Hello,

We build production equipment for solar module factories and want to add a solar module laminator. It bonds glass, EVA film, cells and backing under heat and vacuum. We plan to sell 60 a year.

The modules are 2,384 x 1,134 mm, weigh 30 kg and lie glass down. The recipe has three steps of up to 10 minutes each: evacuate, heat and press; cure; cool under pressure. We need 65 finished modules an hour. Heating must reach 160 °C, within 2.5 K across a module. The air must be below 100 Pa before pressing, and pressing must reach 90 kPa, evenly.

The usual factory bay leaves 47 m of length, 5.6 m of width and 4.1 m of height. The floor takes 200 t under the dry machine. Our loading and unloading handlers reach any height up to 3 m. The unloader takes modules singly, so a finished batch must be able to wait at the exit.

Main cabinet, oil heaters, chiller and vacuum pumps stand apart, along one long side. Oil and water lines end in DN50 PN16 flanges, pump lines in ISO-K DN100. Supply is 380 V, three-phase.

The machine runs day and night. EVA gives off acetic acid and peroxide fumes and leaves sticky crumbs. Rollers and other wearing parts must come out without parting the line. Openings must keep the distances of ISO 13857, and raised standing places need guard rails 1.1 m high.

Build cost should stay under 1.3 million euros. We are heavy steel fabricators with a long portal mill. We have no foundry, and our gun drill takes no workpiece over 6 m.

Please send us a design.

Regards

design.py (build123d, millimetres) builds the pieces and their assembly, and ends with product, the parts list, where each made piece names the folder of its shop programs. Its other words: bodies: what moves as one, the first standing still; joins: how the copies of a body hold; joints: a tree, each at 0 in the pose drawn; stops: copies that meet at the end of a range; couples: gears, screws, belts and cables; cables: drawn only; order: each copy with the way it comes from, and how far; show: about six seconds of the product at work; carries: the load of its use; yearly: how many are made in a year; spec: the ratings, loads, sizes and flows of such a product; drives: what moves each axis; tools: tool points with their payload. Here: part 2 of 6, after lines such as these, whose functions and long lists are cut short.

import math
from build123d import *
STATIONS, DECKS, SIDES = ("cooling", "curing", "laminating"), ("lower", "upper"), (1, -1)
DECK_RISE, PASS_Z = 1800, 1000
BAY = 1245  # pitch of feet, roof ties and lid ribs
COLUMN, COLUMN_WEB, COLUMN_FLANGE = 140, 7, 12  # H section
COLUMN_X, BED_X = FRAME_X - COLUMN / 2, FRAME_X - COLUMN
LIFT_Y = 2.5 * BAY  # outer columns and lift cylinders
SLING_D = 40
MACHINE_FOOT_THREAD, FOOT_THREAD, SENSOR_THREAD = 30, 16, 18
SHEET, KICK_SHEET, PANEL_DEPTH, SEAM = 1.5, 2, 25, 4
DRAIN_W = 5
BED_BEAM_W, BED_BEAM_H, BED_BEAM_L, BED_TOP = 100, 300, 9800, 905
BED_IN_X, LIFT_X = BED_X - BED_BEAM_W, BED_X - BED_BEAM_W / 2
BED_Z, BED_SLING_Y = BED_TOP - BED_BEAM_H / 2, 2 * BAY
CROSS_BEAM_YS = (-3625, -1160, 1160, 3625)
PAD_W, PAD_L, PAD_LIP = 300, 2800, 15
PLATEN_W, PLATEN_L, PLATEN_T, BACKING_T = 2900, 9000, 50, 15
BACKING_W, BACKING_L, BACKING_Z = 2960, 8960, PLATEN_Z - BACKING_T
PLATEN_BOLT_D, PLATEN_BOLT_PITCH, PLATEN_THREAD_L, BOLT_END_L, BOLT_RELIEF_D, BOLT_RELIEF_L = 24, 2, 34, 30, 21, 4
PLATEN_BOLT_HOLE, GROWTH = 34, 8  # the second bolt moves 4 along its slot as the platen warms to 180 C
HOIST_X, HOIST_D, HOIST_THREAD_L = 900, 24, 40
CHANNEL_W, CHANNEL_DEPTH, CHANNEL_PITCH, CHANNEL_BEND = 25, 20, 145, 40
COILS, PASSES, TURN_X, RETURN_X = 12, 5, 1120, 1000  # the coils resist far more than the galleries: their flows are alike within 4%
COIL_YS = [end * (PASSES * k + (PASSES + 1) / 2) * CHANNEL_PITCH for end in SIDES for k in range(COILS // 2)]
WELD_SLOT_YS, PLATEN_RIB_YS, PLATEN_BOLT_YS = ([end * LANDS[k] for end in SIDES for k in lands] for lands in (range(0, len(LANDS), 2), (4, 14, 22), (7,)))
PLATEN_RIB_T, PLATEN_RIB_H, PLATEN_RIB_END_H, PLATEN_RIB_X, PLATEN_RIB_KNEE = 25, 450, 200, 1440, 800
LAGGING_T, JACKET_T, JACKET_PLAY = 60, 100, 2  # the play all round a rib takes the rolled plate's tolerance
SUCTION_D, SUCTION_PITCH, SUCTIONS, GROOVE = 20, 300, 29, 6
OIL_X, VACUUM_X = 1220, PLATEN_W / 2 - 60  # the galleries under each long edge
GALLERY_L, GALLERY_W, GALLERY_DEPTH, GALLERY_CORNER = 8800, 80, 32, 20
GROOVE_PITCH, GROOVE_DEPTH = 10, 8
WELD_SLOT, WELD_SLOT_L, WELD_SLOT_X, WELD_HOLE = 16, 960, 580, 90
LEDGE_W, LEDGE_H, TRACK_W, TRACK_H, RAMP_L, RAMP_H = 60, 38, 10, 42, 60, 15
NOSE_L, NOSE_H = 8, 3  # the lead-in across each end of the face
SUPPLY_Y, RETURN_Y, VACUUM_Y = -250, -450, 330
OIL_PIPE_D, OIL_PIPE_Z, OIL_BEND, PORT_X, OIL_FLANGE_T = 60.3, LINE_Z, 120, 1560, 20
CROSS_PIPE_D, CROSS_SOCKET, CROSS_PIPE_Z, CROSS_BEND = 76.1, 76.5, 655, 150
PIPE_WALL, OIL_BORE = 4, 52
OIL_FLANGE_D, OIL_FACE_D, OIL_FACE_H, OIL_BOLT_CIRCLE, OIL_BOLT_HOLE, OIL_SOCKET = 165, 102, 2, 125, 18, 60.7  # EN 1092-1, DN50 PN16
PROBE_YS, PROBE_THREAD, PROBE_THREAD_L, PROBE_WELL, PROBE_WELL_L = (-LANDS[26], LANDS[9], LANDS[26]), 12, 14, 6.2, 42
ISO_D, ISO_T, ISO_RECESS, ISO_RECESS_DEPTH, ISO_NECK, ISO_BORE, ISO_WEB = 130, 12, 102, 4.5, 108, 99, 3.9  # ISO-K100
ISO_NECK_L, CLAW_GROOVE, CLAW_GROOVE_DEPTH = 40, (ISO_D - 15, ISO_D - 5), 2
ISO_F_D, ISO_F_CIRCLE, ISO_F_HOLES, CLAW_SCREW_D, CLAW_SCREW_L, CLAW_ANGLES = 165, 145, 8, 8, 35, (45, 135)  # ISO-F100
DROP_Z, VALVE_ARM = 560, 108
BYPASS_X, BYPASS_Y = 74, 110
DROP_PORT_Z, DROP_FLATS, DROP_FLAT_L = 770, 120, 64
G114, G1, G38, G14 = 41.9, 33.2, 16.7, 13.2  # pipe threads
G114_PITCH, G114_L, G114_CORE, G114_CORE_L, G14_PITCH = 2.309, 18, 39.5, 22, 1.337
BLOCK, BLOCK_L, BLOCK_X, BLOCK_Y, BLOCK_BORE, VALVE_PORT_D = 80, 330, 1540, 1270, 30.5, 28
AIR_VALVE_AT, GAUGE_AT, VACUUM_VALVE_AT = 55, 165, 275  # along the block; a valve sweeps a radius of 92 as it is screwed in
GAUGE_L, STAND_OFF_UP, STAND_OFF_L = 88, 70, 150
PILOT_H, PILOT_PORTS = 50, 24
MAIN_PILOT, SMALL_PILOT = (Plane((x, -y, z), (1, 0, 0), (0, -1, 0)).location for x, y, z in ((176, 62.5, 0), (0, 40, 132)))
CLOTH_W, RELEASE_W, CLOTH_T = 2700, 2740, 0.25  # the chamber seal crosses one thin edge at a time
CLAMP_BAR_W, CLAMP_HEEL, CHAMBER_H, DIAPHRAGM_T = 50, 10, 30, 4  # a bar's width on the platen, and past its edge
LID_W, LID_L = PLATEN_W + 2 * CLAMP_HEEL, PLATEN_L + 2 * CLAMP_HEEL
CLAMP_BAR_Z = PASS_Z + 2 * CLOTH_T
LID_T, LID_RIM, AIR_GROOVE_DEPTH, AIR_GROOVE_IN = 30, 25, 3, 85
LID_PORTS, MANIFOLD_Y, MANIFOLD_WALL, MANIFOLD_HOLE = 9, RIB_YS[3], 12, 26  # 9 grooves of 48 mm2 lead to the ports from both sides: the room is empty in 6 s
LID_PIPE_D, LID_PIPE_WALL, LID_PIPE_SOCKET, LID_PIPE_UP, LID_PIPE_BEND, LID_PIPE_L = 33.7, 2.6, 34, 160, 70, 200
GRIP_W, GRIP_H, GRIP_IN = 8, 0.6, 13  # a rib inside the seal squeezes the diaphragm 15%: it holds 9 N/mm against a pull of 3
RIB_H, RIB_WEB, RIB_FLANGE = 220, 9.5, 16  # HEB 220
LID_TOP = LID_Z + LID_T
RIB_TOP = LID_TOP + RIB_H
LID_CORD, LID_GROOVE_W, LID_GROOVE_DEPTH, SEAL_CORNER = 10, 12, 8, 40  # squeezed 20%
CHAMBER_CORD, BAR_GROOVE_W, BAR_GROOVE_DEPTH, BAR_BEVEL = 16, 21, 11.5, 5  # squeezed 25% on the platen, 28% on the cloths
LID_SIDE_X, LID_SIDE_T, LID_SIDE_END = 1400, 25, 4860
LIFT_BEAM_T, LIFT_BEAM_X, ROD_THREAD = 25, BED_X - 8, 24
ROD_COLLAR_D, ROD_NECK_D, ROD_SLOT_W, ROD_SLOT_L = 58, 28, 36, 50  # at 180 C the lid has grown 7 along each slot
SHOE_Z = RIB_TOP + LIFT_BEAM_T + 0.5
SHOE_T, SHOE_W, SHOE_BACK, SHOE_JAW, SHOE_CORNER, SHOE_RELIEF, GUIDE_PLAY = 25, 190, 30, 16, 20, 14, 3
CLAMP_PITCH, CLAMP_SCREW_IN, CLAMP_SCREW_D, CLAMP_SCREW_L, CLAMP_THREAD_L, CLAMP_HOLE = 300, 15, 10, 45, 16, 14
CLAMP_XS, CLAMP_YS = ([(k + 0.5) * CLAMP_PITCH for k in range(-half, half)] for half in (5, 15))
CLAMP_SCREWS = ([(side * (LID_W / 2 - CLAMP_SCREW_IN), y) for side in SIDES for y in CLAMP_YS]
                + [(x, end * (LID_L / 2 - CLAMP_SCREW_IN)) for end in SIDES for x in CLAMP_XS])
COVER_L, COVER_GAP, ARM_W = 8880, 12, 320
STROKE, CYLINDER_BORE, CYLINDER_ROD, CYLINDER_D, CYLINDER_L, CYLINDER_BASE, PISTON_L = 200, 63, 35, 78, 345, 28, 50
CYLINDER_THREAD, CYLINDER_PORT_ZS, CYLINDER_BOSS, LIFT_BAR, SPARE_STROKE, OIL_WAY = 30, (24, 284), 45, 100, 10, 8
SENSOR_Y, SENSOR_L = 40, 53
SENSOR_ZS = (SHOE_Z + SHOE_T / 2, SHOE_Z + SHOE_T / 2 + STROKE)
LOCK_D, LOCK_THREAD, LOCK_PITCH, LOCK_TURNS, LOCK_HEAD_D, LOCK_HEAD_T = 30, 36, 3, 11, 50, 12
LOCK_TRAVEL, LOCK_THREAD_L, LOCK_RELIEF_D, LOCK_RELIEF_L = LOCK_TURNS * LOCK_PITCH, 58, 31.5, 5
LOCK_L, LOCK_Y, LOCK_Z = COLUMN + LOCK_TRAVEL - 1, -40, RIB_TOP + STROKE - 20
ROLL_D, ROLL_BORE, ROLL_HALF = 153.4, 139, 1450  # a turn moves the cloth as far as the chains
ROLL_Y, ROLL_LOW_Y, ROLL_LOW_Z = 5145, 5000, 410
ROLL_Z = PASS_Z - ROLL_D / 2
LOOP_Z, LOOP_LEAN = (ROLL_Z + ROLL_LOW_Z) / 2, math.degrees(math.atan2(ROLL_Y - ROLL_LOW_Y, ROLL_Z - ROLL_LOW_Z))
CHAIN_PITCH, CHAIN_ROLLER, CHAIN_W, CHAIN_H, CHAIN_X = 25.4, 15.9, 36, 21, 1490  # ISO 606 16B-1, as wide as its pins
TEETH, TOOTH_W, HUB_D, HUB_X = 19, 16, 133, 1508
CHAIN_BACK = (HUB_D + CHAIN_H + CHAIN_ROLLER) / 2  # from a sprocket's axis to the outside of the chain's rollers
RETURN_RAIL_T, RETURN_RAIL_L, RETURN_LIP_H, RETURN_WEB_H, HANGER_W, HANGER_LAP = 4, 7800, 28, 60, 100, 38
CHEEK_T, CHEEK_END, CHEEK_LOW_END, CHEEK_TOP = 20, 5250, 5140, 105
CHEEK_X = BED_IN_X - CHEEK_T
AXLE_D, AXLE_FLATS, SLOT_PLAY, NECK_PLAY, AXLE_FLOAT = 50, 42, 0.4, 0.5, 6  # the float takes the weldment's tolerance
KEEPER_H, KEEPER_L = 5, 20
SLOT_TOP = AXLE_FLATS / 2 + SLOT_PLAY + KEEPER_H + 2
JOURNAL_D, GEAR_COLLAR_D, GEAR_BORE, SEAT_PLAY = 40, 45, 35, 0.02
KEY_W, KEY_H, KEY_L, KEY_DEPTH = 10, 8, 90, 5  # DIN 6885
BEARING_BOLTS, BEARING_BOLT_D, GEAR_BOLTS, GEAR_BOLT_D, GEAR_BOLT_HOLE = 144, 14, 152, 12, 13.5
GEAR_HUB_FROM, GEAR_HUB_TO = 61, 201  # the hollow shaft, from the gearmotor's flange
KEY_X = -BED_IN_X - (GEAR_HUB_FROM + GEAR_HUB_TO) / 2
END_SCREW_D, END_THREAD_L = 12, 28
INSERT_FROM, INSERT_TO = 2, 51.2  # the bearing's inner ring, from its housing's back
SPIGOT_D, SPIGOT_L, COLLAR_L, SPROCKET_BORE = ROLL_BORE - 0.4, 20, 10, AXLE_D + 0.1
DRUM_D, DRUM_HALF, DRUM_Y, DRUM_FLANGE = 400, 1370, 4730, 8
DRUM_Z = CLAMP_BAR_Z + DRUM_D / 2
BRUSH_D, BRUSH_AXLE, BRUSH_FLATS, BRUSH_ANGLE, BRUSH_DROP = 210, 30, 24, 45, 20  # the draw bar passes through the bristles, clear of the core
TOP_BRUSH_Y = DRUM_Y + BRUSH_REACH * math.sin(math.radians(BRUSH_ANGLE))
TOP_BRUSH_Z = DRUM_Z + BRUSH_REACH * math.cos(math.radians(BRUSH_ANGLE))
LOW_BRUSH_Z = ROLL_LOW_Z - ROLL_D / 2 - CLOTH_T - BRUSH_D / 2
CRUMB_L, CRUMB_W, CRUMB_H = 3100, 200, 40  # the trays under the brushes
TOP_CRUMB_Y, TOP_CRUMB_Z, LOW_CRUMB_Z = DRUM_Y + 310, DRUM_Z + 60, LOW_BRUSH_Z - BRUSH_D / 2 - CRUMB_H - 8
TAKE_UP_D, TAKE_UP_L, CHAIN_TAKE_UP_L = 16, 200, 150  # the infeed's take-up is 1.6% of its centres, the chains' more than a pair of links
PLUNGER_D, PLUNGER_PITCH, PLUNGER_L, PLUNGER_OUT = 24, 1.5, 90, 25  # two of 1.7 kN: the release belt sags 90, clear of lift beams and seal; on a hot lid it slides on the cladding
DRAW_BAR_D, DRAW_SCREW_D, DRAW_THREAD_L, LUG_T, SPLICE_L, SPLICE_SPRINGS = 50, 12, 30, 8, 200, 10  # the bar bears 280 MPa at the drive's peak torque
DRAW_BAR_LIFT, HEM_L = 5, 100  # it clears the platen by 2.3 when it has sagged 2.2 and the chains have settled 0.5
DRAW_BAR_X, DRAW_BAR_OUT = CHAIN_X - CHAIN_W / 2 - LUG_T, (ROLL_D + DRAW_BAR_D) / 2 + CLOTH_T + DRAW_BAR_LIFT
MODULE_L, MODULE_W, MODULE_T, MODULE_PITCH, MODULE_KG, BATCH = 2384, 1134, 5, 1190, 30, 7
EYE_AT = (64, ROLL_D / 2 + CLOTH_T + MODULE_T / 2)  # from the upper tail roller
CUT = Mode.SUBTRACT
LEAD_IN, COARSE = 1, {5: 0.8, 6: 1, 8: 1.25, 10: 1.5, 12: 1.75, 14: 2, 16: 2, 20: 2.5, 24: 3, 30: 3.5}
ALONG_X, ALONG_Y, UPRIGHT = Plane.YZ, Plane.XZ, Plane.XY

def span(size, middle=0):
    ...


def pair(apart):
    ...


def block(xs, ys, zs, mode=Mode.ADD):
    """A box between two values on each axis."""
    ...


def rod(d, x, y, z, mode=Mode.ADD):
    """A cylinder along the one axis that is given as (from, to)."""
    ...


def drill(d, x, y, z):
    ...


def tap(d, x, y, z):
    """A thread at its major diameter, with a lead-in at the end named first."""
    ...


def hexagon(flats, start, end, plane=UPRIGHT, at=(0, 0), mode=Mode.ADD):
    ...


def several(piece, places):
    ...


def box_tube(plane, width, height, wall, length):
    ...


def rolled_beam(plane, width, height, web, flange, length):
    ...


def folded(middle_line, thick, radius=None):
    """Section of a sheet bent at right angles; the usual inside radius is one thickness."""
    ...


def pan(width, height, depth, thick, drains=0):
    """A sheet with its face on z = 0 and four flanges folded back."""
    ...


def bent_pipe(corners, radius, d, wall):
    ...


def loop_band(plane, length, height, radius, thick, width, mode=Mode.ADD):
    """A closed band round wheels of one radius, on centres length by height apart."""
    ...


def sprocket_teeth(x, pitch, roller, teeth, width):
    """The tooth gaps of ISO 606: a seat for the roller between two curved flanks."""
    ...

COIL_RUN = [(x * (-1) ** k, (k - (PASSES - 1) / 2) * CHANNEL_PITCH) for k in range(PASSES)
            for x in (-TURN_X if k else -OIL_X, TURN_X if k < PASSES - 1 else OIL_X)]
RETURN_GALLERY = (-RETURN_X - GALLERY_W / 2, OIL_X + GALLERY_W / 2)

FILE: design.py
def make_platen():
    """Oil or water winds through twelve coils and comes back across the middle; air leaves by the edge grooves; the chains roll on the tracks."""
    end, coil = PLATEN_L / 2, folded(COIL_RUN, CHANNEL_W, CHANNEL_BEND)
    with BuildPart() as platen:
        with BuildSketch(ALONG_X):
            Polygon((-end, 0), (end, 0), (end, TRACK_H - RAMP_H), (end - RAMP_L, TRACK_H), (RAMP_L - end, TRACK_H), (-end, TRACK_H - RAMP_H), align=None)
        extrude(amount=PLATEN_W / 2 + LEDGE_W, both=True)
        for side in SIDES:
            for xs in ((PLATEN_W / 2, CHAIN_X - TRACK_W / 2), (CHAIN_X + TRACK_W / 2, PLATEN_W / 2 + LEDGE_W)):
                block([side * x for x in xs], span(PLATEN_L), (LEDGE_H, TRACK_H), CUT)
        with BuildSketch(ALONG_X):
            Polygon((-end, 0), (end, 0), (end, PLATEN_T - NOSE_H), (end - NOSE_L, PLATEN_T), (NOSE_L - end, PLATEN_T), (-end, PLATEN_T - NOSE_H), align=None)
        extrude(amount=PLATEN_W / 2, both=True)
        with BuildSketch():
            with Locations(*[(side * x, 0) for x in (OIL_X, VACUUM_X) for side in SIDES]):
                RectangleRounded(GALLERY_W, GALLERY_L, GALLERY_CORNER)
            with Locations((sum(RETURN_GALLERY) / 2, 0)):
                RectangleRounded(RETURN_GALLERY[1] - RETURN_GALLERY[0], GALLERY_W, GALLERY_CORNER)
        extrude(amount=GALLERY_DEPTH, mode=CUT)
        with BuildSketch():  # milled channels in place of deep drillings
            with Locations(*[(0, y) for y in COIL_YS]):
                add(coil)
        extrude(amount=CHANNEL_DEPTH, mode=CUT)
        with BuildSketch():
            with GridLocations(2 * VACUUM_X, SUCTION_PITCH, 2, SUCTIONS):
                Circle(SUCTION_D / 2)
        extrude(amount=PLATEN_T - GROOVE, mode=CUT)
        with BuildSketch(Plane.XY.offset(PLATEN_T)):
            with GridLocations(2 * VACUUM_X, 0, 2, 1):
                with GridLocations(GROOVE_PITCH, 0, 2, 1):
                    SlotOverall(GALLERY_L, GROOVE, rotation=90)
        extrude(amount=-GROOVE_DEPTH, mode=CUT)
        for y in PLATEN_BOLT_YS:
            tap(PLATEN_BOLT_D, 0, y, (0, PLATEN_THREAD_L))  # M24 x 2
        for end in SIDES:
            for x in span(2 * HOIST_X):  # for hoist rings
                tap(HOIST_D, x, (end * PLATEN_L / 2, end * (PLATEN_L / 2 - HOIST_THREAD_L)), PLATEN_T / 2)
        for y in PROBE_YS:
            tap(PROBE_THREAD, 0, y, (0, PROBE_THREAD_L))  # M12 x 1
            drill(PROBE_WELL, 0, y, (0, PROBE_WELL_L))
    return platen.part


def make_platen_backing():
    """Closes the platen's channels. It is welded all round and through its slots, the long ones between oil and vacuum."""
    ports = {(-OIL_X, SUPPLY_Y): OIL_SOCKET, (-RETURN_X, 0): OIL_SOCKET, (-VACUUM_X, VACUUM_Y): ISO_BORE, (VACUUM_X, VACUUM_Y): CROSS_SOCKET}
    ports |= dict.fromkeys([(0, y) for y in (*PLATEN_BOLT_YS, *PROBE_YS)], WELD_HOLE)
    with BuildPart() as backing:
        with BuildSketch():
            RectangleRounded(BACKING_W, BACKING_L, 30)
            with GridLocations(OIL_X + VACUUM_X, 0, 2, 1):  # the bridges at their ends are gouged out and welded through
                Rectangle(WELD_SLOT, BACKING_L - 60, mode=CUT)
            with Locations(*[(side * WELD_SLOT_X, y) for side in SIDES for y in WELD_SLOT_YS]):
                Rectangle(WELD_SLOT_L, WELD_SLOT, mode=CUT)
            for place, d in ports.items():
                with Locations(place):
                    Circle(d / 2, mode=CUT)
        extrude(amount=BACKING_T)
    return backing.part


def rib_shape(thick, longer=0, deeper=0):
    half = [(PLATEN_RIB_X + longer, 0), (PLATEN_RIB_X + longer, -PLATEN_RIB_END_H - deeper), (PLATEN_RIB_KNEE + longer, -PLATEN_RIB_H - deeper)]
    with BuildPart() as rib:
        with BuildSketch(ALONG_Y):
            Polygon(*[(-x, z) for x, z in half], *half[::-1], align=None)
        extrude(amount=thick / 2, both=True)
    return rib.part


def make_platen_rib():
    """Welded under a row of the backing's slot welds, it carries the air's pressure out to the clamp frame."""
    return rib_shape(PLATEN_RIB_T)


def make_platen_lagging():
    """Slabs under the backing and round the ribs, which so stay as warm as the platen; drawn as one piece"""
    width, through = span(2 * (PLATEN_RIB_X + LAGGING_T)), (-LAGGING_T, 0)
    jacket = rib_shape(PLATEN_RIB_T + 2 * JACKET_T, LAGGING_T, JACKET_T)
    rib_room = rib_shape(PLATEN_RIB_T + 2 * JACKET_PLAY, JACKET_PLAY, JACKET_PLAY)
    with BuildPart() as lagging:
        block(width, span(BACKING_L), through)
        with Locations(*[(0, y) for y in PLATEN_RIB_YS]):
            add(jacket)
            add(rib_room, mode=CUT)
        for y in CROSS_BEAM_YS:
            block(width, span(PAD_W + 2 * GROWTH, y), through, CUT)
        for d, x, y in ((OIL_PIPE_D, -OIL_X, SUPPLY_Y), (OIL_PIPE_D, -RETURN_X, 0), (ISO_D, -VACUUM_X, VACUUM_Y), (CROSS_PIPE_D, VACUUM_X, VACUUM_Y),
                        *[(PROBE_THREAD, 0, y) for y in PROBE_YS]):
            drill(d + LAGGING_T, x, y, through)
    return lagging.part


def pipe_run(z, reach):
    """Down from a socket in the platen's backing, then toward the rear."""
    return [(0, 0, BACKING_T), (0, 0, z - BACKING_Z), (-reach, 0, z - BACKING_Z)]


SUPPLY_RUN = pipe_run(OIL_PIPE_Z, PORT_X - OIL_FLANGE_T / 2 - OIL_X)
RETURN_RUN = SUPPLY_RUN[:2] + [(x, RETURN_Y, OIL_PIPE_Z - BACKING_Z) for x in (0, RETURN_X + OIL_FLANGE_T / 2 - PORT_X)]
CROSS_RUN = pipe_run(CROSS_PIPE_Z, 2 * VACUUM_X - 35)


def make_supply_pipe():
    return bent_pipe(SUPPLY_RUN, OIL_BEND, OIL_PIPE_D, PIPE_WALL)


def make_return_pipe():
    return bent_pipe(RETURN_RUN, OIL_BEND, OIL_PIPE_D, PIPE_WALL)


def make_oil_flange():
    """EN 1092-1, DN50 PN16, with a weld socket; the raised face lies on z = 0."""
    with BuildPart() as flange:
        rod(OIL_FLANGE_D, 0, 0, (-OIL_FLANGE_T, -OIL_FACE_H))
        chamfer(flange.edges().filter_by(GeomType.CIRCLE), LEAD_IN)
        rod(OIL_FACE_D, 0, 0, (-OIL_FACE_H, 0))
        Hole(OIL_BORE / 2)
        drill(OIL_SOCKET, 0, 0, (-OIL_FLANGE_T, -OIL_FLANGE_T / 2))
        chamfer(flange.edges().group_by(Axis.Z)[0].sort_by(SortBy.RADIUS)[0], LEAD_IN)
        with PolarLocations(OIL_BOLT_CIRCLE / 2, 4, 45):
            Hole(OIL_BOLT_HOLE / 2)
    return flange.part


def make_temperature_probe():
    """The three of a platen are drawn as one piece"""
    with BuildPart() as probes:
        for y in PROBE_YS:
            rod(6, 0, y, (-60, PROBE_WELL_L - 2))
            rod(PROBE_THREAD, 0, y, (0, 10))
            hexagon(14, -25, 0, at=(0, y))
    return probes.part


# ======== Vacuum line
def make_vacuum_flange():
    """ISO-F100, tapped for the claws' screws, with its sealing face on z = 0."""
    with BuildPart() as flange:
        rod(ISO_F_D, 0, 0, (0, ISO_T))
        drill(ISO_BORE, 0, 0, (0, ISO_T))
        drill(ISO_RECESS, 0, 0, (0, ISO_RECESS_DEPTH))
        with PolarLocations(ISO_F_CIRCLE / 2, ISO_F_HOLES):
            Hole(CLAW_SCREW_D / 2)
    return flange.part


def claw_flange():
    """ISO-K100, with its sealing face on z = 0."""
    with BuildPart() as flange:
        rod(ISO_D, 0, 0, (0, ISO_T))
        drill(ISO_BORE, 0, 0, (0, ISO_T))
        drill(ISO_RECESS, 0, 0, (0, ISO_RECESS_DEPTH))
        with BuildSketch(Plane.XY.offset(ISO_T)):
            Circle(CLAW_GROOVE[1] / 2)
            Circle(CLAW_GROOVE[0] / 2, mode=CUT)
        extrude(amount=-CLAW_GROOVE_DEPTH, mode=CUT)
    return flange.part


def make_vacuum_drop():
    """Takes both galleries to the main valve; its neck is welded to the flange from inside."""
    port_z = DROP_PORT_Z - DROP_Z
    with BuildPart() as drop:
        rod(ISO_D, 0, 0, (ISO_NECK_L, BACKING_Z - DROP_Z))
        rod(ISO_NECK, 0, 0, (ISO_T, ISO_NECK_L))
        drill(ISO_BORE, 0, 0, (0, BACKING_Z - DROP_Z))
        drill(CROSS_SOCKET, (0, ISO_D), 0, CROSS_PIPE_Z - DROP_Z)
        for side, thread in ((-1, G114), (1, G14)):  # the air valve and the gauge seal on flats
            block(span(ISO_D), (side * DROP_FLATS / 2, side * ISO_D), span(DROP_FLAT_L, port_z), CUT)
            tap(thread, 0, (side * DROP_FLATS / 2, 0), port_z)
    return drop.part


def make_cross_pipe():
    return bent_pipe(CROSS_RUN, CROSS_BEND, CROSS_PIPE_D, PIPE_WALL)


def pilot_valve():
    """The solenoid on a valve's air cylinder, with its M12 plug and its push-in fitting."""
    plug_x, fitting_x = span(PILOT_PORTS)
    with BuildPart() as pilot:
        block(span(46), span(30), (-8, 30))
        rod(15, plug_x, 0, (30, PILOT_H))
        rod(12, fitting_x, 0, (30, PILOT_H))
    return pilot.part


def make_main_vacuum_valve():
    """The inlet looks up, the outlet to -x, the air cylinder to +x."""
    flange = claw_flange()
    with BuildPart() as valve:
        rod(143, (40 - VALVE_ARM, 110), 0, 0)
        rod(ISO_NECK, 0, 0, (0, VALVE_ARM - ISO_T))
        rod(ISO_NECK, (ISO_T - VALVE_ARM, 0), 0, 0)
        block((110, 243), span(125), span(125))
        add(MAIN_PILOT * pilot_valve())
        with Locations(Plane((0, 0, VALVE_ARM), z_dir=(0, 0, -1)), Plane((-VALVE_ARM, 0, 0), z_dir=(1, 0, 0))):
            add(flange)
        rod(34, -BYPASS_X, (0, BYPASS_Y), 0)  # for the lid's hose
        drill(26, -BYPASS_X, (0, BYPASS_Y), 0)
        drill(ISO_BORE, (-VALVE_ARM, 0), 0, 0)
        drill(125, (-58, 60), 0, 0)
        drill(ISO_BORE, 0, 0, (0, VALVE_ARM))
    return valve.part


def make_centering_ring():
    with BuildPart() as ring:
        rod(118, 0, 0, span(ISO_WEB))
        rod(ISO_RECESS - 0.3, 0, 0, span(ISO_WEB + 4))
        Hole(ISO_BORE / 2)
    return ring.part


def make_claw_clamps():
    """Each screw draws its claw's nose into the valve's groove, and so squeezes the O-ring; two of the four are drawn as one piece"""
    back, seat, nose = -ISO_WEB - ISO_T, ISO_T - CLAW_SCREW_L, sum(CLAW_GROOVE) / 4
    with BuildPart() as claw:
        block((nose - 1.5, ISO_F_D / 2 - 1), span(16), (seat, back - 0.5))
        block(span(3, nose), span(16), (seat, back + CLAW_GROOVE_DEPTH))
        block((ISO_D / 2 + 1, ISO_F_D / 2 - 1), span(16), (seat, -1))
        block((ISO_F_D / 2 - 4, ISO_F_D / 2 - 1), span(16), (seat, 0))  # heel
        add(Pos(ISO_F_CIRCLE / 2, 0, seat) * Rot(X=180) * make_bolt(CLAW_SCREW_D, CLAW_SCREW_L))
    with BuildPart() as claws:
        with Locations(*[Rot(Z=angle) for angle in CLAW_ANGLES]):
            add(claw.part)
    return claws.part


def make_chamber_valve():
    """Air-piloted angle valve; its side port looks to +y."""
    with BuildPart() as valve:
        rod(G114, 0, 0, (-14, 0))
        hexagon(50, 0, 16)
        rod(58, 0, 0, (16, 100))
        rod(48, 0, (0, 55), 50)
        rod(80, 0, 0, (100, 165))
        add(SMALL_PILOT * pilot_valve())
        drill(30, 0, 0, (-14, 70))
        drill(28, 0, (0, 55), 50)
    return valve.part


def make_air_valve():
    """The same valve with a filter silencer in its side port."""
    with BuildPart() as valve:
        add(make_chamber_valve())
        rod(42, 0, (55, 95), 50)
        drill(28, 0, (55, 91), 50)
        for y in (64, 74, 84):
            block(span(42), span(4, y), span(20, 50), CUT)
    return valve.part


def make_lid_gauge():
    with BuildPart() as gauge:
        rod(G14, 0, 0, (-12, 0))
        hexagon(22, 0, 12)
        rod(33, 0, 0, (12, GAUGE_L))
    return gauge.part


def make_vacuum_gauge():
    """Its thin stainless tube passes on 2% of the drop's warmth; the nut swivels."""
    transmitter = make_lid_gauge()
    with BuildPart() as gauge:
        rod(G14, 0, 0, (-12, 0))
        hexagon(22, 0, 20)
        drill(8, 0, 0, (-12, 20))
        add(bent_pipe([(0, 0, 20), (0, 0, STAND_OFF_UP), (STAND_OFF_L - 12, 0, STAND_OFF_UP)], 30, 10, 1))
        with Locations(Plane((STAND_OFF_L, 0, STAND_OFF_UP), z_dir=(1, 0, 0))):
            add(transmitter)
    return gauge.part


def make_lid_port_block():
    """Keeps the lid's valves and gauge off the heat, under the rear bed beam; the lid's hose screws into its end, at x = 0."""
    gallery = VACUUM_VALVE_AT + 20
    with BuildPart() as port:
        block((0, BLOCK_L), span(BLOCK), (0, BLOCK))
        drill(BLOCK_BORE, (0, gallery), 0, BLOCK / 2)
        with Locations(Plane((gallery, 0, BLOCK / 2), z_dir=(1, 0, 0))):  # the drill's point
            Cone(BLOCK_BORE / 2, 0, 0.3 * BLOCK_BORE, align=(Align.CENTER, Align.CENTER, Align.MIN), mode=CUT)
        tap(G1, (0, G114_L), 0, BLOCK / 2)
        for x in (AIR_VALVE_AT, VACUUM_VALVE_AT):
            drill(VALVE_PORT_D, x, 0, (BLOCK / 2, BLOCK))
            drill(G114_CORE, x, 0, (BLOCK, BLOCK - G114_CORE_L))
            tap(G114, x, 0, (BLOCK, BLOCK - G114_L))
        drill(G14, GAUGE_AT, (-BLOCK / 2, 0), BLOCK / 2)
    return port.part


LID_PIPE_RUN = [(0, 0, 0), (LID_SIDE_X - LIFT_X, 0, 0), (LID_SIDE_X - LIFT_X, LID_PIPE_L, 0)]


def make_lid_pipe():
    """Leads from the manifold out through the lagging, and is cool where the hose goes on."""
    return bent_pipe(LID_PIPE_RUN, LID_PIPE_BEND, LID_PIPE_D, LID_PIPE_WALL)


# ======== Lid
def track_size(grow, inset=0):
    """Width, length and corner radius of a line that runs round the chamber, inside that of its seals."""
    across = grow - 2 * inset - CLAMP_BAR_W
    return PLATEN_W + across, PLATEN_L + across, SEAL_CORNER - min(inset, GRIP_IN) + grow / 2


LID_GROOVE_L = track_size(4 * GROOVE, AIR_GROOVE_IN)[1]


def seal_track(width, zs, mode=Mode.ADD, at=(0, 0), inset=0):
    with BuildSketch(Plane.XY.offset(zs[0])) as track:
        with Locations(at):
            for grow, how in ((width, Mode.ADD), (-width, CUT)):
                RectangleRounded(*track_size(grow, inset), mode=how)
    extrude(track.sketch, zs[1] - zs[0], mode=mode)


def make_lid_plate():
    """The sucked-up diaphragm lies flat on it. The ports stop short of the face and open only into narrow grooves, which the sheet can't shut."""
    with BuildPart() as lid:
        block(span(LID_W), span(LID_L), (0, LID_T))
        add(make_diaphragm(), mode=CUT)  # the rim round it stops the clamp frame
        seal_track(GRIP_W, (DIAPHRAGM_T - GRIP_H, DIAPHRAGM_T), inset=GRIP_IN)
        seal_track(LID_GROOVE_W, (0, DIAPHRAGM_T + LID_GROOVE_DEPTH), CUT)
        seal_track(GROOVE, (0, DIAPHRAGM_T + AIR_GROOVE_DEPTH), CUT, inset=AIR_GROOVE_IN)
        with BuildSketch():
            with GridLocations(SUCTION_PITCH, 0, LID_PORTS, 1):
                SlotOverall(LID_GROOVE_L, GROOVE, rotation=90)
        extrude(amount=DIAPHRAGM_T + GROOVE_DEPTH, mode=CUT)
        with BuildSketch(Plane((0, MANIFOLD_Y, DIAPHRAGM_T + GROOVE))):
            with GridLocations(SUCTION_PITCH, 0, LID_PORTS, 1):
                Circle(SUCTION_D / 2)
        extrude(amount=LID_T, mode=CUT)
        with Locations(*CLAMP_SCREWS):
            Hole(CLAMP_HOLE / 2)
    return lid.part


def make_lid_rib():
    return rolled_beam(ALONG_X, RIB_H, RIB_H, RIB_WEB, RIB_FLANGE, 2 * LID_SIDE_X)


def make_lid_manifold():
    """A hollow rib over the lid's ports, welded tight to the plate and between the sides."""
    with BuildPart() as manifold:
        add(box_tube(ALONG_X, RIB_H, RIB_H, MANIFOLD_WALL, 2 * LID_SIDE_X))
        with BuildSketch():
            with GridLocations(SUCTION_PITCH, 0, LID_PORTS, 1):
                Circle(MANIFOLD_HOLE / 2)
        extrude(amount=-RIB_H / 2, mode=CUT)
    return manifold.part


def cut_axle_slot(y, z, reach, thick):
    """Takes an axle's flats. The belt pulls the axle home, and a step in the open end keeps it in while the belt is off."""
    way, home, low, high = math.copysign(1, reach), AXLE_FLATS / 2, -AXLE_FLATS / 2, AXLE_FLATS / 2 + SLOT_PLAY
    mouth, step = abs(reach), abs(reach) - KEEPER_L
    corners = [(-home, low), (step, low), (step, low + KEEPER_H), (mouth, low + KEEPER_H), (mouth, SLOT_TOP), (home + KEEPER_H, SLOT_TOP), (home, high), (-home, high)]
    with BuildSketch(ALONG_X) as slot:
        Polygon(*[(y + way * along, z + up) for along, up in corners], align=None)
    extrude(slot.sketch, thick / 2, both=True, mode=CUT)


def make_lid_side():
    """The lid's spine; its ends carry the release belt's drums, and its exit end the brush and the tray under it."""
    drum_z, brush_z, tray_z = (z - LID_TOP for z in (DRUM_Z, TOP_BRUSH_Z, TOP_CRUMB_Z))
    post, (outer, inner) = -TOP_BRUSH_Y - 40, span(CRUMB_W + 4, -TOP_CRUMB_Y)
    with BuildPart() as side:
        with BuildSketch(ALONG_X):
            Polygon((-LID_SIDE_END, 0), (LID_SIDE_END, 0), (LID_SIDE_END, RIB_H), (post + 400, RIB_H), (post + 120, brush_z + 40), (post, brush_z + 40),
                    (post, tray_z + CRUMB_H + 15), (inner, tray_z + CRUMB_H + 15), (inner, tray_z), (outer, tray_z), (outer, tray_z + KEEPER_H),
                    (outer - LID_SIDE_T, tray_z + KEEPER_H), (outer - LID_SIDE_T, drum_z + SLOT_TOP), (-LID_SIDE_END, drum_z + SLOT_TOP), align=None)
            with Locations((0, RIB_H - 80)):  # sling holes
                with GridLocations(2 * BAY, 0, 3, 1):
                    Circle(35, mode=CUT)
        extrude(amount=LID_SIDE_T / 2, both=True)
        for end, home in zip(SIDES, (DRUM_Y - PLUNGER_OUT, DRUM_Y)):
            cut_axle_slot(end * home, drum_z, end * (LID_SIDE_END - home), LID_SIDE_T)
        block(span(LID_SIDE_T), span(BRUSH_FLATS + SLOT_PLAY, -TOP_BRUSH_Y), (brush_z - BRUSH_AXLE / 2, brush_z + 40), CUT)
    return side.part


def make_rear_lid_side():
    with BuildPart() as side:
        add(make_lid_side())
        drill(LID_PIPE_SOCKET, span(LID_SIDE_T), MANIFOLD_Y, LID_PIPE_UP)
    return side.part


def make_lift_beam():
    """Lies on an end rib; each arm floats on a cylinder's collar, by a slot that points to the lid's middle, and stands over a lock screw when open."""
    arm = [(LID_SIDE_X - 400, 90), (LID_SIDE_X - 150, ARM_W / 2), (LID_SIDE_X + 50, ARM_W / 2), (LIFT_BEAM_X, SHOE_W / 2)]
    half = arm + [(x, -y) for x, y in arm[::-1]]
    with BuildPart() as beam:
        with BuildSketch() as outline:
            Polygon(*half, *[(-x, -y) for x, y in half], align=None)
            fillet(outline.vertices(), 20)
            for x in span(2 * LIFT_X):
                with Locations((x, 0)):
                    SlotOverall(ROD_SLOT_L, ROD_SLOT_W, rotation=math.degrees(math.atan2(LIFT_Y, x)), mode=CUT)
        extrude(amount=LIFT_BEAM_T, dir=(0, 0, 1))
    return beam.part


def make_guide_shoe():
    """A cylinder's rod screws into it up to its neck, at the origin, and leaves the lift beam free; its jaws run on the column's flange."""
    face, tip, side, gap = BED_X - LIFT_X - GUIDE_PLAY, BED_X - LIFT_X + SHOE_JAW, SHOE_W / 2, COLUMN + 2 * GUIDE_PLAY
    with BuildPart() as shoe:
        with BuildSketch() as outline:
            Polygon((-SHOE_BACK, -side), (tip, -side), (tip, side), (-SHOE_BACK, side), align=None)
            chamfer(outline.vertices().group_by(Axis.X)[0], SHOE_CORNER)
            with Locations((face, 0)):
                Rectangle(COLUMN, gap, align=(Align.MIN, Align.CENTER), mode=CUT)
                with GridLocations(0, gap, 1, 2):
                    Circle(SHOE_RELIEF / 2, mode=CUT)
        extrude(amount=SHOE_T)
        tap(ROD_THREAD, 0, 0, (0, SHOE_T))
    return shoe.part


def make_lock_screw():
    """Wound through a column until its knurled head seats on z = 0, it stands under the open lid's lift beam."""
    with BuildPart() as screw:
        for d, zs in ((LOCK_HEAD_D, (0, LOCK_HEAD_T)), (LOCK_THREAD, (-LOCK_THREAD_L, -LOCK_RELIEF_L)), (LOCK_D, (-LOCK_L, 0))):
            rod(d, 0, 0, zs)
            chamfer(screw.edges().group_by(Axis.Z)[0], 2)
        chamfer(screw.edges().group_by(Axis.Z)[-1], 2)
        rod(LOCK_RELIEF_D, 0, 0, (-LOCK_RELIEF_L, 0))
    return screw.part


def make_lid_insulation():
    """Clad slabs shut in ribs and sides, which so stay within 6 K of the plate: the lid's weight takes out the bow of 3. They lift off; drawn as one piece"""
    inside = 2 * (LID_SIDE_X + LID_SIDE_T + 1)
    width = span(inside + 2 * LAGGING_T)
    with BuildPart() as cover:
        block(width, span(COVER_L), (COVER_GAP, RIB_H + LAGGING_T))
        block(span(inside), span(COVER_L), (0, RIB_H), CUT)
        for end in SIDES:
            block(span(2 * LID_SIDE_X - 2), (end * COVER_L / 2, end * (COVER_L / 2 - LAGGING_T)), (0, RIB_H))
            block(width, span(ARM_W + COVER_GAP, end * LIFT_Y), (0, RIB_H + LIFT_BEAM_T + 1), CUT)
        block((width[0], 0), span(LID_PIPE_SOCKET + COVER_GAP, MANIFOLD_Y), (0, LID_PIPE_UP + LID_PIPE_SOCKET), CUT)
    return cover.part


def make_diaphragm():
    with BuildPart() as sheet:
        with BuildSketch():
            RectangleRounded(LID_W - 2 * LID_RIM, LID_L - 2 * LID_RIM, SEAL_CORNER)
        extrude(amount=DIAPHRAGM_T)
    return sheet.part


BEVEL = [(-CLAMP_BAR_W / 2, CHAMBER_H), (-CLAMP_BAR_W / 2, CHAMBER_H - BAR_BEVEL), (BAR_BEVEL - CLAMP_BAR_W / 2, CHAMBER_H)]
BAR_SCREW_OUT = CLAMP_BAR_W / 2 + CLAMP_HEEL - CLAMP_SCREW_IN  # from the seal's middle


def cut_bevel(plane, frame_size):
    """Breaks the edge that the diaphragm is drawn over."""
    with BuildSketch(plane) as corner:
        Polygon(*BEVEL, align=None)
    extrude(corner.sketch, frame_size / 2 - CLAMP_BAR_W, both=True, mode=CUT)


def make_clamp_side_bar():
    """Stands on the platen beside the cloths; grooved below for the chamber seal, and tapped for the screws that draw it up to the lid's rim."""
    edge, sole = CLAMP_BAR_W / 2, PASS_Z - CLAMP_BAR_Z
    with BuildPart() as bar:
        block((-edge, edge + CLAMP_HEEL), span(LID_L), (sole, CHAMBER_H))
        seal_track(BAR_GROOVE_W, (sole, BAR_GROOVE_DEPTH), CUT, (edge - PLATEN_W / 2, 0))
        cut_bevel(ALONG_Y, PLATEN_L)
        for y in CLAMP_YS:
            tap(CLAMP_SCREW_D, BAR_SCREW_OUT, y, (CHAMBER_H, CHAMBER_H - CLAMP_THREAD_L))
    return bar.part


def make_clamp_end_bar():
    edge, length = CLAMP_BAR_W / 2, span(PLATEN_W - 2 * CLAMP_BAR_W)
    with BuildPart() as bar:
        block(length, (-edge, edge + CLAMP_HEEL), (0, CHAMBER_H))
        seal_track(BAR_GROOVE_W, (0, BAR_GROOVE_DEPTH), CUT, (0, edge - PLATEN_L / 2))
        cut_bevel(ALONG_X, PLATEN_W)
        for x in CLAMP_XS:
            tap(CLAMP_SCREW_D, x, BAR_SCREW_OUT, (CHAMBER_H, CHAMBER_H - CLAMP_THREAD_L))
    return bar.part


def make_lid_seal():
    """A round cord, drawn as a rectangle as wide as it bulges"""
    with BuildPart() as seal:
        seal_track(LID_GROOVE_DEPTH + math.pi / 4 * (LID_CORD ** 2 / LID_GROOVE_DEPTH - LID_GROOVE_DEPTH), (0, LID_GROOVE_DEPTH))
    return seal.part


def make_chamber_seal():
    """A round cord, drawn as a rectangle: squeezed on the platen, and on the two cloths where they cross it"""
    with BuildPart() as seal:
        seal_track(CHAMBER_CORD, (-2 * CLOTH_T, BAR_GROOVE_DEPTH))
        block(span(CLOTH_W), span(PLATEN_L), (-2 * CLOTH_T, 0), CUT)
        block(span(RELEASE_W), span(PLATEN_L), (-CLOTH_T, 0), CUT)
    return seal.part

def make_cylinder_barrel():
    """The lid weighs on it with 71 bar; the counterbalance valve in its base, set to 95, lets oil out only as fast as the rod's side is fed."""
    with BuildPart() as barrel:
        rod(CYLINDER_THREAD, 0, 0, (-16, 0))
        rod(CYLINDER_D, 0, 0, (0, CYLINDER_L))
        hexagon(22, 0, CYLINDER_BOSS + 2, ALONG_Y, (0, CYLINDER_PORT_ZS[0]))  # the valve's cartridge
        for z in CYLINDER_PORT_ZS:
            rod(26, 0, (0, CYLINDER_BOSS), z)  # they clear the column as the barrel is screwed in
            drill(G38, 0, (CYLINDER_BOSS - 12, CYLINDER_BOSS), z)
            drill(OIL_WAY, 0, (0, CYLINDER_BOSS), z)
        drill(CYLINDER_BORE, 0, 0, (CYLINDER_BASE - SPARE_STROKE, CYLINDER_BASE + PISTON_L + STROKE))
        drill(CYLINDER_ROD + OIL_WAY, 0, 0, (CYLINDER_BASE, CYLINDER_PORT_ZS[1] + OIL_WAY))
        drill(CYLINDER_ROD + 0.1, 0, 0, (CYLINDER_BASE, CYLINDER_L))
    return barrel.part


def make_cylinder_rod():
    collar, neck = RIB_TOP - BED_TOP, SHOE_Z - BED_TOP
    with BuildPart() as ram:
        rod(CYLINDER_BORE - 0.1, 0, 0, (CYLINDER_BASE, CYLINDER_BASE + PISTON_L))
        rod(CYLINDER_ROD, 0, 0, (CYLINDER_BASE, collar))
        hexagon(46, collar - 24, collar)
        rod(ROD_COLLAR_D, 0, 0, (collar - 10, collar))
        rod(ROD_NECK_D, 0, 0, (collar, neck))
        rod(ROD_THREAD, 0, 0, (neck, neck + SHOE_T + 3))
    return ram.part


def barrel_sensor(wall):
    """Its lock nut lies on z = 0, and its face just short of the wall's far side."""
    with BuildPart() as sensor:
        rod(SENSOR_THREAD, 0, 0, (1 - wall, 34))
        hexagon(24, 0, 4)
        rod(12, 0, 0, (34, SENSOR_L))
    return sensor.part


def make_lid_sensor():
    """They see a guide shoe with the lid shut and open; the two are drawn as one piece"""
    return several(barrel_sensor(COLUMN_FLANGE), [(0, z) for z in SENSOR_ZS])


# ======== Belts
def cheek(bottom):
    """Laps a bed beam's end; the origin lies on the upper roller's axis, the station's end at +y.

    The upper roller lifts out of its slots; below, the cheeks stop short, so that the lower one leaves sideways between two stations.
    """
    end, low_end, low_y, low = CHEEK_END - ROLL_Y, CHEEK_LOW_END - ROLL_Y, ROLL_LOW_Y - ROLL_Y, bottom - ROLL_Z
    lap_bottom, lap_top = span(BED_BEAM_H - 60, BED_Z - ROLL_Z)
    with BuildPart() as plate:
        with BuildSketch(ALONG_X) as outline:
            Polygon((-500, lap_top), (-500, lap_bottom), (low_y - 140, low), (low_end, low), (low_end, -190), (end, -CHEEK_TOP), (end, CHEEK_TOP),
                    (-110, CHEEK_TOP), (-240, lap_top), align=None)
            fillet(outline.vertices(), 15)
            with Locations((-160, BED_Z - ROLL_Z)):
                Circle(SLING_D / 2, mode=CUT)
        extrude(amount=CHEEK_T / 2, both=True)
        cut_axle_slot(low_y, ROLL_LOW_Z - ROLL_Z, low_end - low_y, CHEEK_T)
    return plate.part


def make_drive_cheek():
    """Carries the drive roller's bearing or gearmotor, an idler, a brush and its tray."""
    end, brush, tray, through = CHEEK_LOW_END - ROLL_Y, LOW_BRUSH_Z - ROLL_Z, LOW_CRUMB_Z - ROLL_Z, span(CHEEK_T)
    pocket, shelf = (span(width, ROLL_LOW_Y - ROLL_Y) for width in (BRUSH_FLATS + SLOT_PLAY, CRUMB_W + 4))
    with BuildPart() as plate:
        add(cheek(LOW_CRUMB_Z - 25))
        with BuildSketch(ALONG_X):
            SlotCenterPoint((0, CHEEK_TOP), (0, 0), AXLE_D + 4)
            with GridLocations(GEAR_BOLTS, GEAR_BOLTS, 2, 2):
                Circle(GEAR_BOLT_D / 2)
            with GridLocations(BEARING_BOLTS, 0, 2, 1):
                Circle(BEARING_BOLT_D / 2)
        extrude(amount=CHEEK_T / 2, both=True, mode=CUT)
        block(through, pocket, (brush - BRUSH_AXLE / 2, brush + BRUSH_DROP), CUT)
        block(through, (pocket[0], end), span(BRUSH_AXLE + 2, brush + BRUSH_DROP), CUT)
        block(through, shelf, (tray, tray + CRUMB_H), CUT)
        block(through, (shelf[0], end), (tray + KEEPER_H, tray + CRUMB_H + 2 * KEEPER_H), CUT)
    return plate.part


def make_tail_cheek():
    with BuildPart() as plate:
        add(cheek(ROLL_LOW_Z - 80))
        block(span(CHEEK_T), span(AXLE_FLATS + SLOT_PLAY), (-AXLE_FLATS / 2, CHEEK_TOP), CUT)
        drill(SENSOR_THREAD, span(CHEEK_T), *EYE_AT)  # M18 x 1
    return plate.part


def make_entry_eye():
    """Looks across the pass line: the draw bar, close by, zeroes the belt's encoder, and each module's edges are checked against it."""
    return barrel_sensor(CHEEK_T)


def make_return_rail():
    """Hangs from a bed beam's inner face, at x = 0; the rollers of a chain's lower run ride on its lip, at z = 0."""
    mid, top, lip = RETURN_RAIL_T / 2, BED_TOP - BED_BEAM_H + HANGER_LAP - ROLL_LOW_Z + CHAIN_BACK, CHAIN_X - BED_IN_X
    edges = [-RETURN_RAIL_L / 2, *(y for beam in CROSS_BEAM_YS for y in span(HANGER_W, beam)), RETURN_RAIL_L / 2]
    with BuildPart() as rail:
        with BuildSketch(ALONG_Y):
            add(folded([(-mid, top), (-mid, mid - RETURN_LIP_H), (lip, mid - RETURN_LIP_H), (lip, 0)], RETURN_RAIL_T))
        extrude(amount=RETURN_RAIL_L / 2, both=True)
        for between in zip(edges[::2], edges[1::2]):
            block((-RETURN_RAIL_T, 0), between, (RETURN_WEB_H - RETURN_LIP_H, top), CUT)
        with Locations((lip / 2, 0, -RETURN_LIP_H)):
            with GridLocations(-lip, RETURN_RAIL_L / 10, 2, 9):  # drain slots
                Box(6 * RETURN_RAIL_T, 2 * DRAIN_W, 6 * RETURN_RAIL_T, mode=CUT)
        with BuildSketch(ALONG_X.offset(lip)):  # lead-ins
            Polygon((edges[0], 0), (edges[0], -6), (edges[0] + RAMP_L, 0), align=None)
            mirror(about=Plane.YZ)
        extrude(amount=mid, both=True, mode=CUT)
    return rail.part


def make_brush_tray():
    return pan(CRUMB_L, CRUMB_W, CRUMB_H, SHEET, drains=3)


def make_drive_shaft():
    """The gearmotor's hollow shaft locates it; the bearing is locked on its journal wherever the cheek stands."""
    seat = (1 - BED_IN_X - GEAR_HUB_TO, -BED_IN_X - GEAR_HUB_FROM)
    with BuildPart() as shaft:
        rod(AXLE_D, (-CHEEK_X - CHEEK_T / 2, BED_IN_X + INSERT_FROM - AXLE_FLOAT), 0, 0)
        rod(GEAR_COLLAR_D, (seat[1], 0), 0, 0)
        rod(JOURNAL_D, (0, BED_IN_X + 60), 0, 0)
        rod(GEAR_BORE - SEAT_PLAY, seat, 0, 0)
        ends = shaft.edges().filter_by(GeomType.CIRCLE).sort_by(Axis.X)
        chamfer([ends[0], ends[-1]], 1.5)
        add(Pos(KEY_X, 0, GEAR_BORE / 2 - KEY_DEPTH) * make_drive_key(), mode=CUT)
        tap(END_SCREW_D, (seat[0], seat[0] + END_THREAD_L), 0, 0)
    return shaft.part


def make_drive_key():
    with BuildPart() as key:
        with BuildSketch():
            SlotOverall(KEY_L, KEY_W)
        extrude(amount=KEY_H)
    return key.part


def make_shaft_end_screw():
    """Its disc draws the gearmotor's hollow shaft against the drive shaft's shoulder."""
    with BuildPart() as screw:
        rod(47, 0, 0, (0, 6))
        add(Pos(Z=6) * make_bolt(END_SCREW_D, 30))
    return screw.part


def make_drive_tube():
    with BuildPart() as tube:
        rod(ROLL_D, span(2 * ROLL_HALF), 0, 0)
        drill(ROLL_BORE, span(2 * ROLL_HALF), 0, 0)
    return tube.part


def make_drive_sprocket():
    """Its spigot enters the tube, whose end lies at x = 0."""
    with BuildPart() as sprocket:
        rod(SPIGOT_D, (-SPIGOT_L, 0), 0, 0)
        rod(ROLL_D, (0, COLLAR_L), 0, 0)
        rod(HUB_D, (COLLAR_L, HUB_X - ROLL_HALF), 0, 0)
        sprocket_teeth(CHAIN_X - ROLL_HALF, CHAIN_PITCH, CHAIN_ROLLER, TEETH, TOOTH_W)
        drill(SPROCKET_BORE, (-SPIGOT_L, HUB_X - ROLL_HALF), 0, 0)
        rims = sprocket.edges().filter_by(GeomType.CIRCLE).group_by(Axis.X)
        chamfer(rims[0] + rims[-1], LEAD_IN)
    return sprocket.part


def axle(between, out, thread=TAKE_UP_D):
    """A still axle with squared ends, tapped for take-ups: its rear neck is located in one plate's slot, its front end floats in the other's."""
    with BuildPart() as shaft:
        rod(AXLE_D, span(between + 2 * out + 20), 0, 0)
        for start, length in ((between / 2 - AXLE_FLOAT, 2 * out), (NECK_PLAY - between / 2, -out - 2 * NECK_PLAY)):
            with BuildSketch(ALONG_X.offset(start)):
                Circle(AXLE_D)
                Rectangle(AXLE_FLATS, AXLE_FLATS, mode=CUT)
            extrude(amount=length, mode=CUT)
        for x in span(between + out):
            drill(thread, x, span(AXLE_D), 0)
    return shaft.part


def drum_shell(d, half):
    with BuildPart() as shell:
        rod(d, span(2 * half), 0, 0)
        drill(d - 12, span(2 * half - 80), 0, 0)
        drill(AXLE_D + 0.1, span(2 * half), 0, 0)
    return shell.part


def make_idler_axle():
    return axle(2 * CHEEK_X, CHEEK_T)


def make_idler_roller():
    with BuildPart() as roller:
        add(drum_shell(ROLL_D, ROLL_HALF + 10))
        for end in SIDES:
            rod(HUB_D, (end * ROLL_HALF, end * HUB_X), 0, 0)
            sprocket_teeth(end * CHAIN_X, CHAIN_PITCH, CHAIN_ROLLER, TEETH, TOOTH_W)
        drill(AXLE_D + 0.1, span(2 * HUB_X), 0, 0)
    return roller.part


def roller_chain(length, height, hub, plate, width, tooth):
    """The links are drawn as one band"""
    with BuildPart() as chain:
        loop_band(ALONG_X, length, height, hub / 2, plate, width)
        loop_band(ALONG_X, length, height, hub / 2 - 1, 0.85 * plate + 1, tooth + 1, CUT)
    return chain.part


TAIL_RUN = Location((0, (ROLL_Y + ROLL_LOW_Y) / 2, 0), (-LOOP_LEAN, 0, 0))  # midway between the tail rollers: y points out of the loop, z the way it runs
DRAW_BAR_AT = (TAIL_RUN * Pos(Y=DRAW_BAR_OUT)).position


def round_rollers(width, inner, outer, mode=Mode.ADD):
    """A closed band between two radii round a bed's four rollers."""
    up = ROLL_Z - LOOP_Z
    with BuildSketch(ALONG_X) as band:
        centres = Polygon((ROLL_Y, up), (-ROLL_Y, up), (-ROLL_LOW_Y, -up), (ROLL_LOW_Y, -up), align=None, mode=Mode.PRIVATE)
        offset(centres, outer, mode=Mode.ADD)
        offset(centres, inner, mode=CUT)
    extrude(band.sketch, width / 2, both=True, mode=mode)


def make_transport_chain():
    """The links are drawn as one band, with the lug and the screw that take the draw bar's end"""
    face, edge = -CHAIN_W / 2, HUB_D / 2 + CHAIN_H
    screw = make_bolt(DRAW_SCREW_D, DRAW_THREAD_L + 5)
    with BuildPart() as chain:
        round_rollers(CHAIN_W, HUB_D / 2, edge)
        round_rollers(TOOTH_W + 1, HUB_D / 2 - 1, CHAIN_BACK - 2, CUT)
        round_rollers(TOOTH_W + 1, CHAIN_BACK, edge + 1, CUT)
        with Locations(TAIL_RUN):
            block((face - LUG_T, face), (HUB_D / 2 + 2, DRAW_BAR_OUT + 16), span(2 * CHAIN_PITCH))
        with Locations(Plane(DRAW_BAR_AT + (face, 0, 0), z_dir=(1, 0, 0))):
            add(screw)
    return chain.part


def make_rear_transport_chain():
    with BuildPart() as chain:
        mirror(make_transport_chain(), ALONG_X)
    return chain.part


def make_transport_belt():
    """The draw bar pulls its hem, and carries it clear of the platen; its tail hangs on the same bar by springs, so that the take-up tensions the chains alone."""
    face, hem = ROLL_D / 2, DRAW_BAR_D / 2 + CLOTH_T
    clear = face + DRAW_BAR_LIFT
    with BuildPart() as belt:
        round_rollers(CLOTH_W, face, face + CLOTH_T)
        with Locations(TAIL_RUN):
            block(span(CLOTH_W), span(4, face), (-HEM_L, SPLICE_L), CUT)
        with BuildSketch(Plane(TAIL_RUN * ALONG_X.location)):  # the hem rises from the run to the bar
            Polygon((face, -HEM_L - 10), (DRAW_BAR_OUT, 0), (clear + 1, 0), (face, -HEM_L), align=None)
        extrude(amount=CLOTH_W / 2, both=True)
        with Locations(TAIL_RUN):
            rod(2 * hem, span(2 * DRAW_BAR_X), DRAW_BAR_OUT, 0)
            block(span(CLOTH_W), (face, clear + 16), (SPLICE_L - 16, SPLICE_L))  # tail batten
            with GridLocations(CLOTH_W / SPLICE_SPRINGS, 0, SPLICE_SPRINGS, 1):  # the springs are drawn as rods
                rod(14, 0, clear + 8, (0, SPLICE_L - 16))
            drill(DRAW_BAR_D, span(2 * DRAW_BAR_X), DRAW_BAR_OUT, 0)
    return belt.part


def make_draw_bar():
    """Lies in the cloth's hem, screwed between the chains' lugs."""
    with BuildPart() as bar:
        rod(DRAW_BAR_D, span(2 * DRAW_BAR_X), 0, 0)
        chamfer(bar.edges().filter_by(GeomType.CIRCLE), 2)
        for end in SIDES:
            tap(DRAW_SCREW_D, (end * DRAW_BAR_X, end * (DRAW_BAR_X - DRAW_THREAD_L)), 0, 0)
    return bar.part


def make_belt_tensioner():
    """A plunger in each end of the release belt's idler axle, at z = 0, pushes on its slot's end; the two are drawn as one piece"""
    nose = -AXLE_FLATS / 2
    with BuildPart() as plunger:
        rod(PLUNGER_D, 0, 0, (nose, nose + PLUNGER_L))
        hexagon(19, nose + PLUNGER_L, nose + PLUNGER_L + 10)
        rod(12, 0, 0, (nose - PLUNGER_OUT, nose))
    return several(plunger.part, pair(2 * LID_SIDE_X + LID_SIDE_T))


def make_release_belt():
    """Its lower run lies over the modules. The pin of its splice is drawn to open it; the splice isn't drawn"""
    rim, lift = PLATEN_L / 2 - CLAMP_BAR_W - 10, MODULE_T + 1
    with BuildPart() as belt:
        with BuildSketch(ALONG_X):
            for r, how in ((DRUM_D / 2 + CLOTH_T, Mode.ADD), (DRUM_D / 2, CUT)):
                with BuildLine():
                    Polyline((-DRUM_Y, -r), (-rim, -r), (100 - rim, lift - r), (rim - 100, lift - r), (rim, -r), (DRUM_Y, -r))
                    ThreePointArc((DRUM_Y, -r), (DRUM_Y + r, 0), (DRUM_Y, r))
                    Line((DRUM_Y, r), (-DRUM_Y, r))
                    ThreePointArc((-DRUM_Y, r), (-DRUM_Y - r, 0), (-DRUM_Y, -r))
                make_face(mode=how)
        extrude(amount=RELEASE_W / 2, both=True)
    return belt.part


def make_release_axle():
    return axle(2 * LID_SIDE_X, LID_SIDE_T, PLUNGER_D)


def make_release_drum():
    """Its crown tracks the cloth and its flanges keep it on; the crown isn't drawn"""
    face = RELEASE_W / 2 + 8
    with BuildPart() as drum:
        add(drum_shell(DRUM_D, face))
        for end in SIDES:
            rod(DRUM_D + 2 * DRUM_FLANGE, (end * face, end * (face + DRUM_FLANGE)), 0, 0)
        drill(AXLE_D + 0.1, span(2 * LID_SIDE_X), 0, 0)
    return drum.part


def brush_axle(between, plate):
    """The flats of its rear neck are located in one plate's pocket; those of its front end float in the other's."""
    with BuildPart() as shaft:
        rod(BRUSH_AXLE, span(between + 70), 0, 0)
        for xs in ((between / 2 - AXLE_FLOAT, between), span(plate + 2 * NECK_PLAY, -(between + plate) / 2)):
            for face in SIDES:
                block(xs, (face * BRUSH_FLATS / 2, face * BRUSH_AXLE), span(BRUSH_AXLE), CUT)
    return shaft.part


def make_top_brush_axle():
    return brush_axle(2 * LID_SIDE_X, LID_SIDE_T)


def make_low_brush_axle():
    return brush_axle(2 * CHEEK_X, CHEEK_T)


def make_brush():
    """Its spiral of bristles is drawn as slanted rings, as short as the cloth bends them"""
    with BuildPart() as brush:
        with GridLocations(100, 0, CLOTH_W // 100, 1):
            Box(18, 2 * BRUSH_D, 2 * BRUSH_D, rotation=(0, 30, 0))
        rod(BRUSH_D, span(CLOTH_W), 0, 0, Mode.INTERSECT)
        rod(82, span(2 * DRUM_HALF), 0, 0)
        drill(BRUSH_AXLE + 0.1, span(2 * DRUM_HALF), 0, 0)
    return brush.part


def make_bearing_housing():
    """UCFL208; its back lies on z = 0."""
    with BuildPart() as housing:
        with BuildSketch():
            Circle(50)
            Polygon((-79, -14), (-24, -43), (24, -43), (79, -14), (79, 14), (24, 43), (-24, 43), (-79, 14), align=None)
            with GridLocations(BEARING_BOLTS, 0, 2, 1):
                Circle(15.5)
                Circle(8, mode=CUT)
        extrude(amount=15)
        rod(94, 0, 0, (15, 36))
        drill(51.9, 0, 0, (0, 36))
    return housing.part
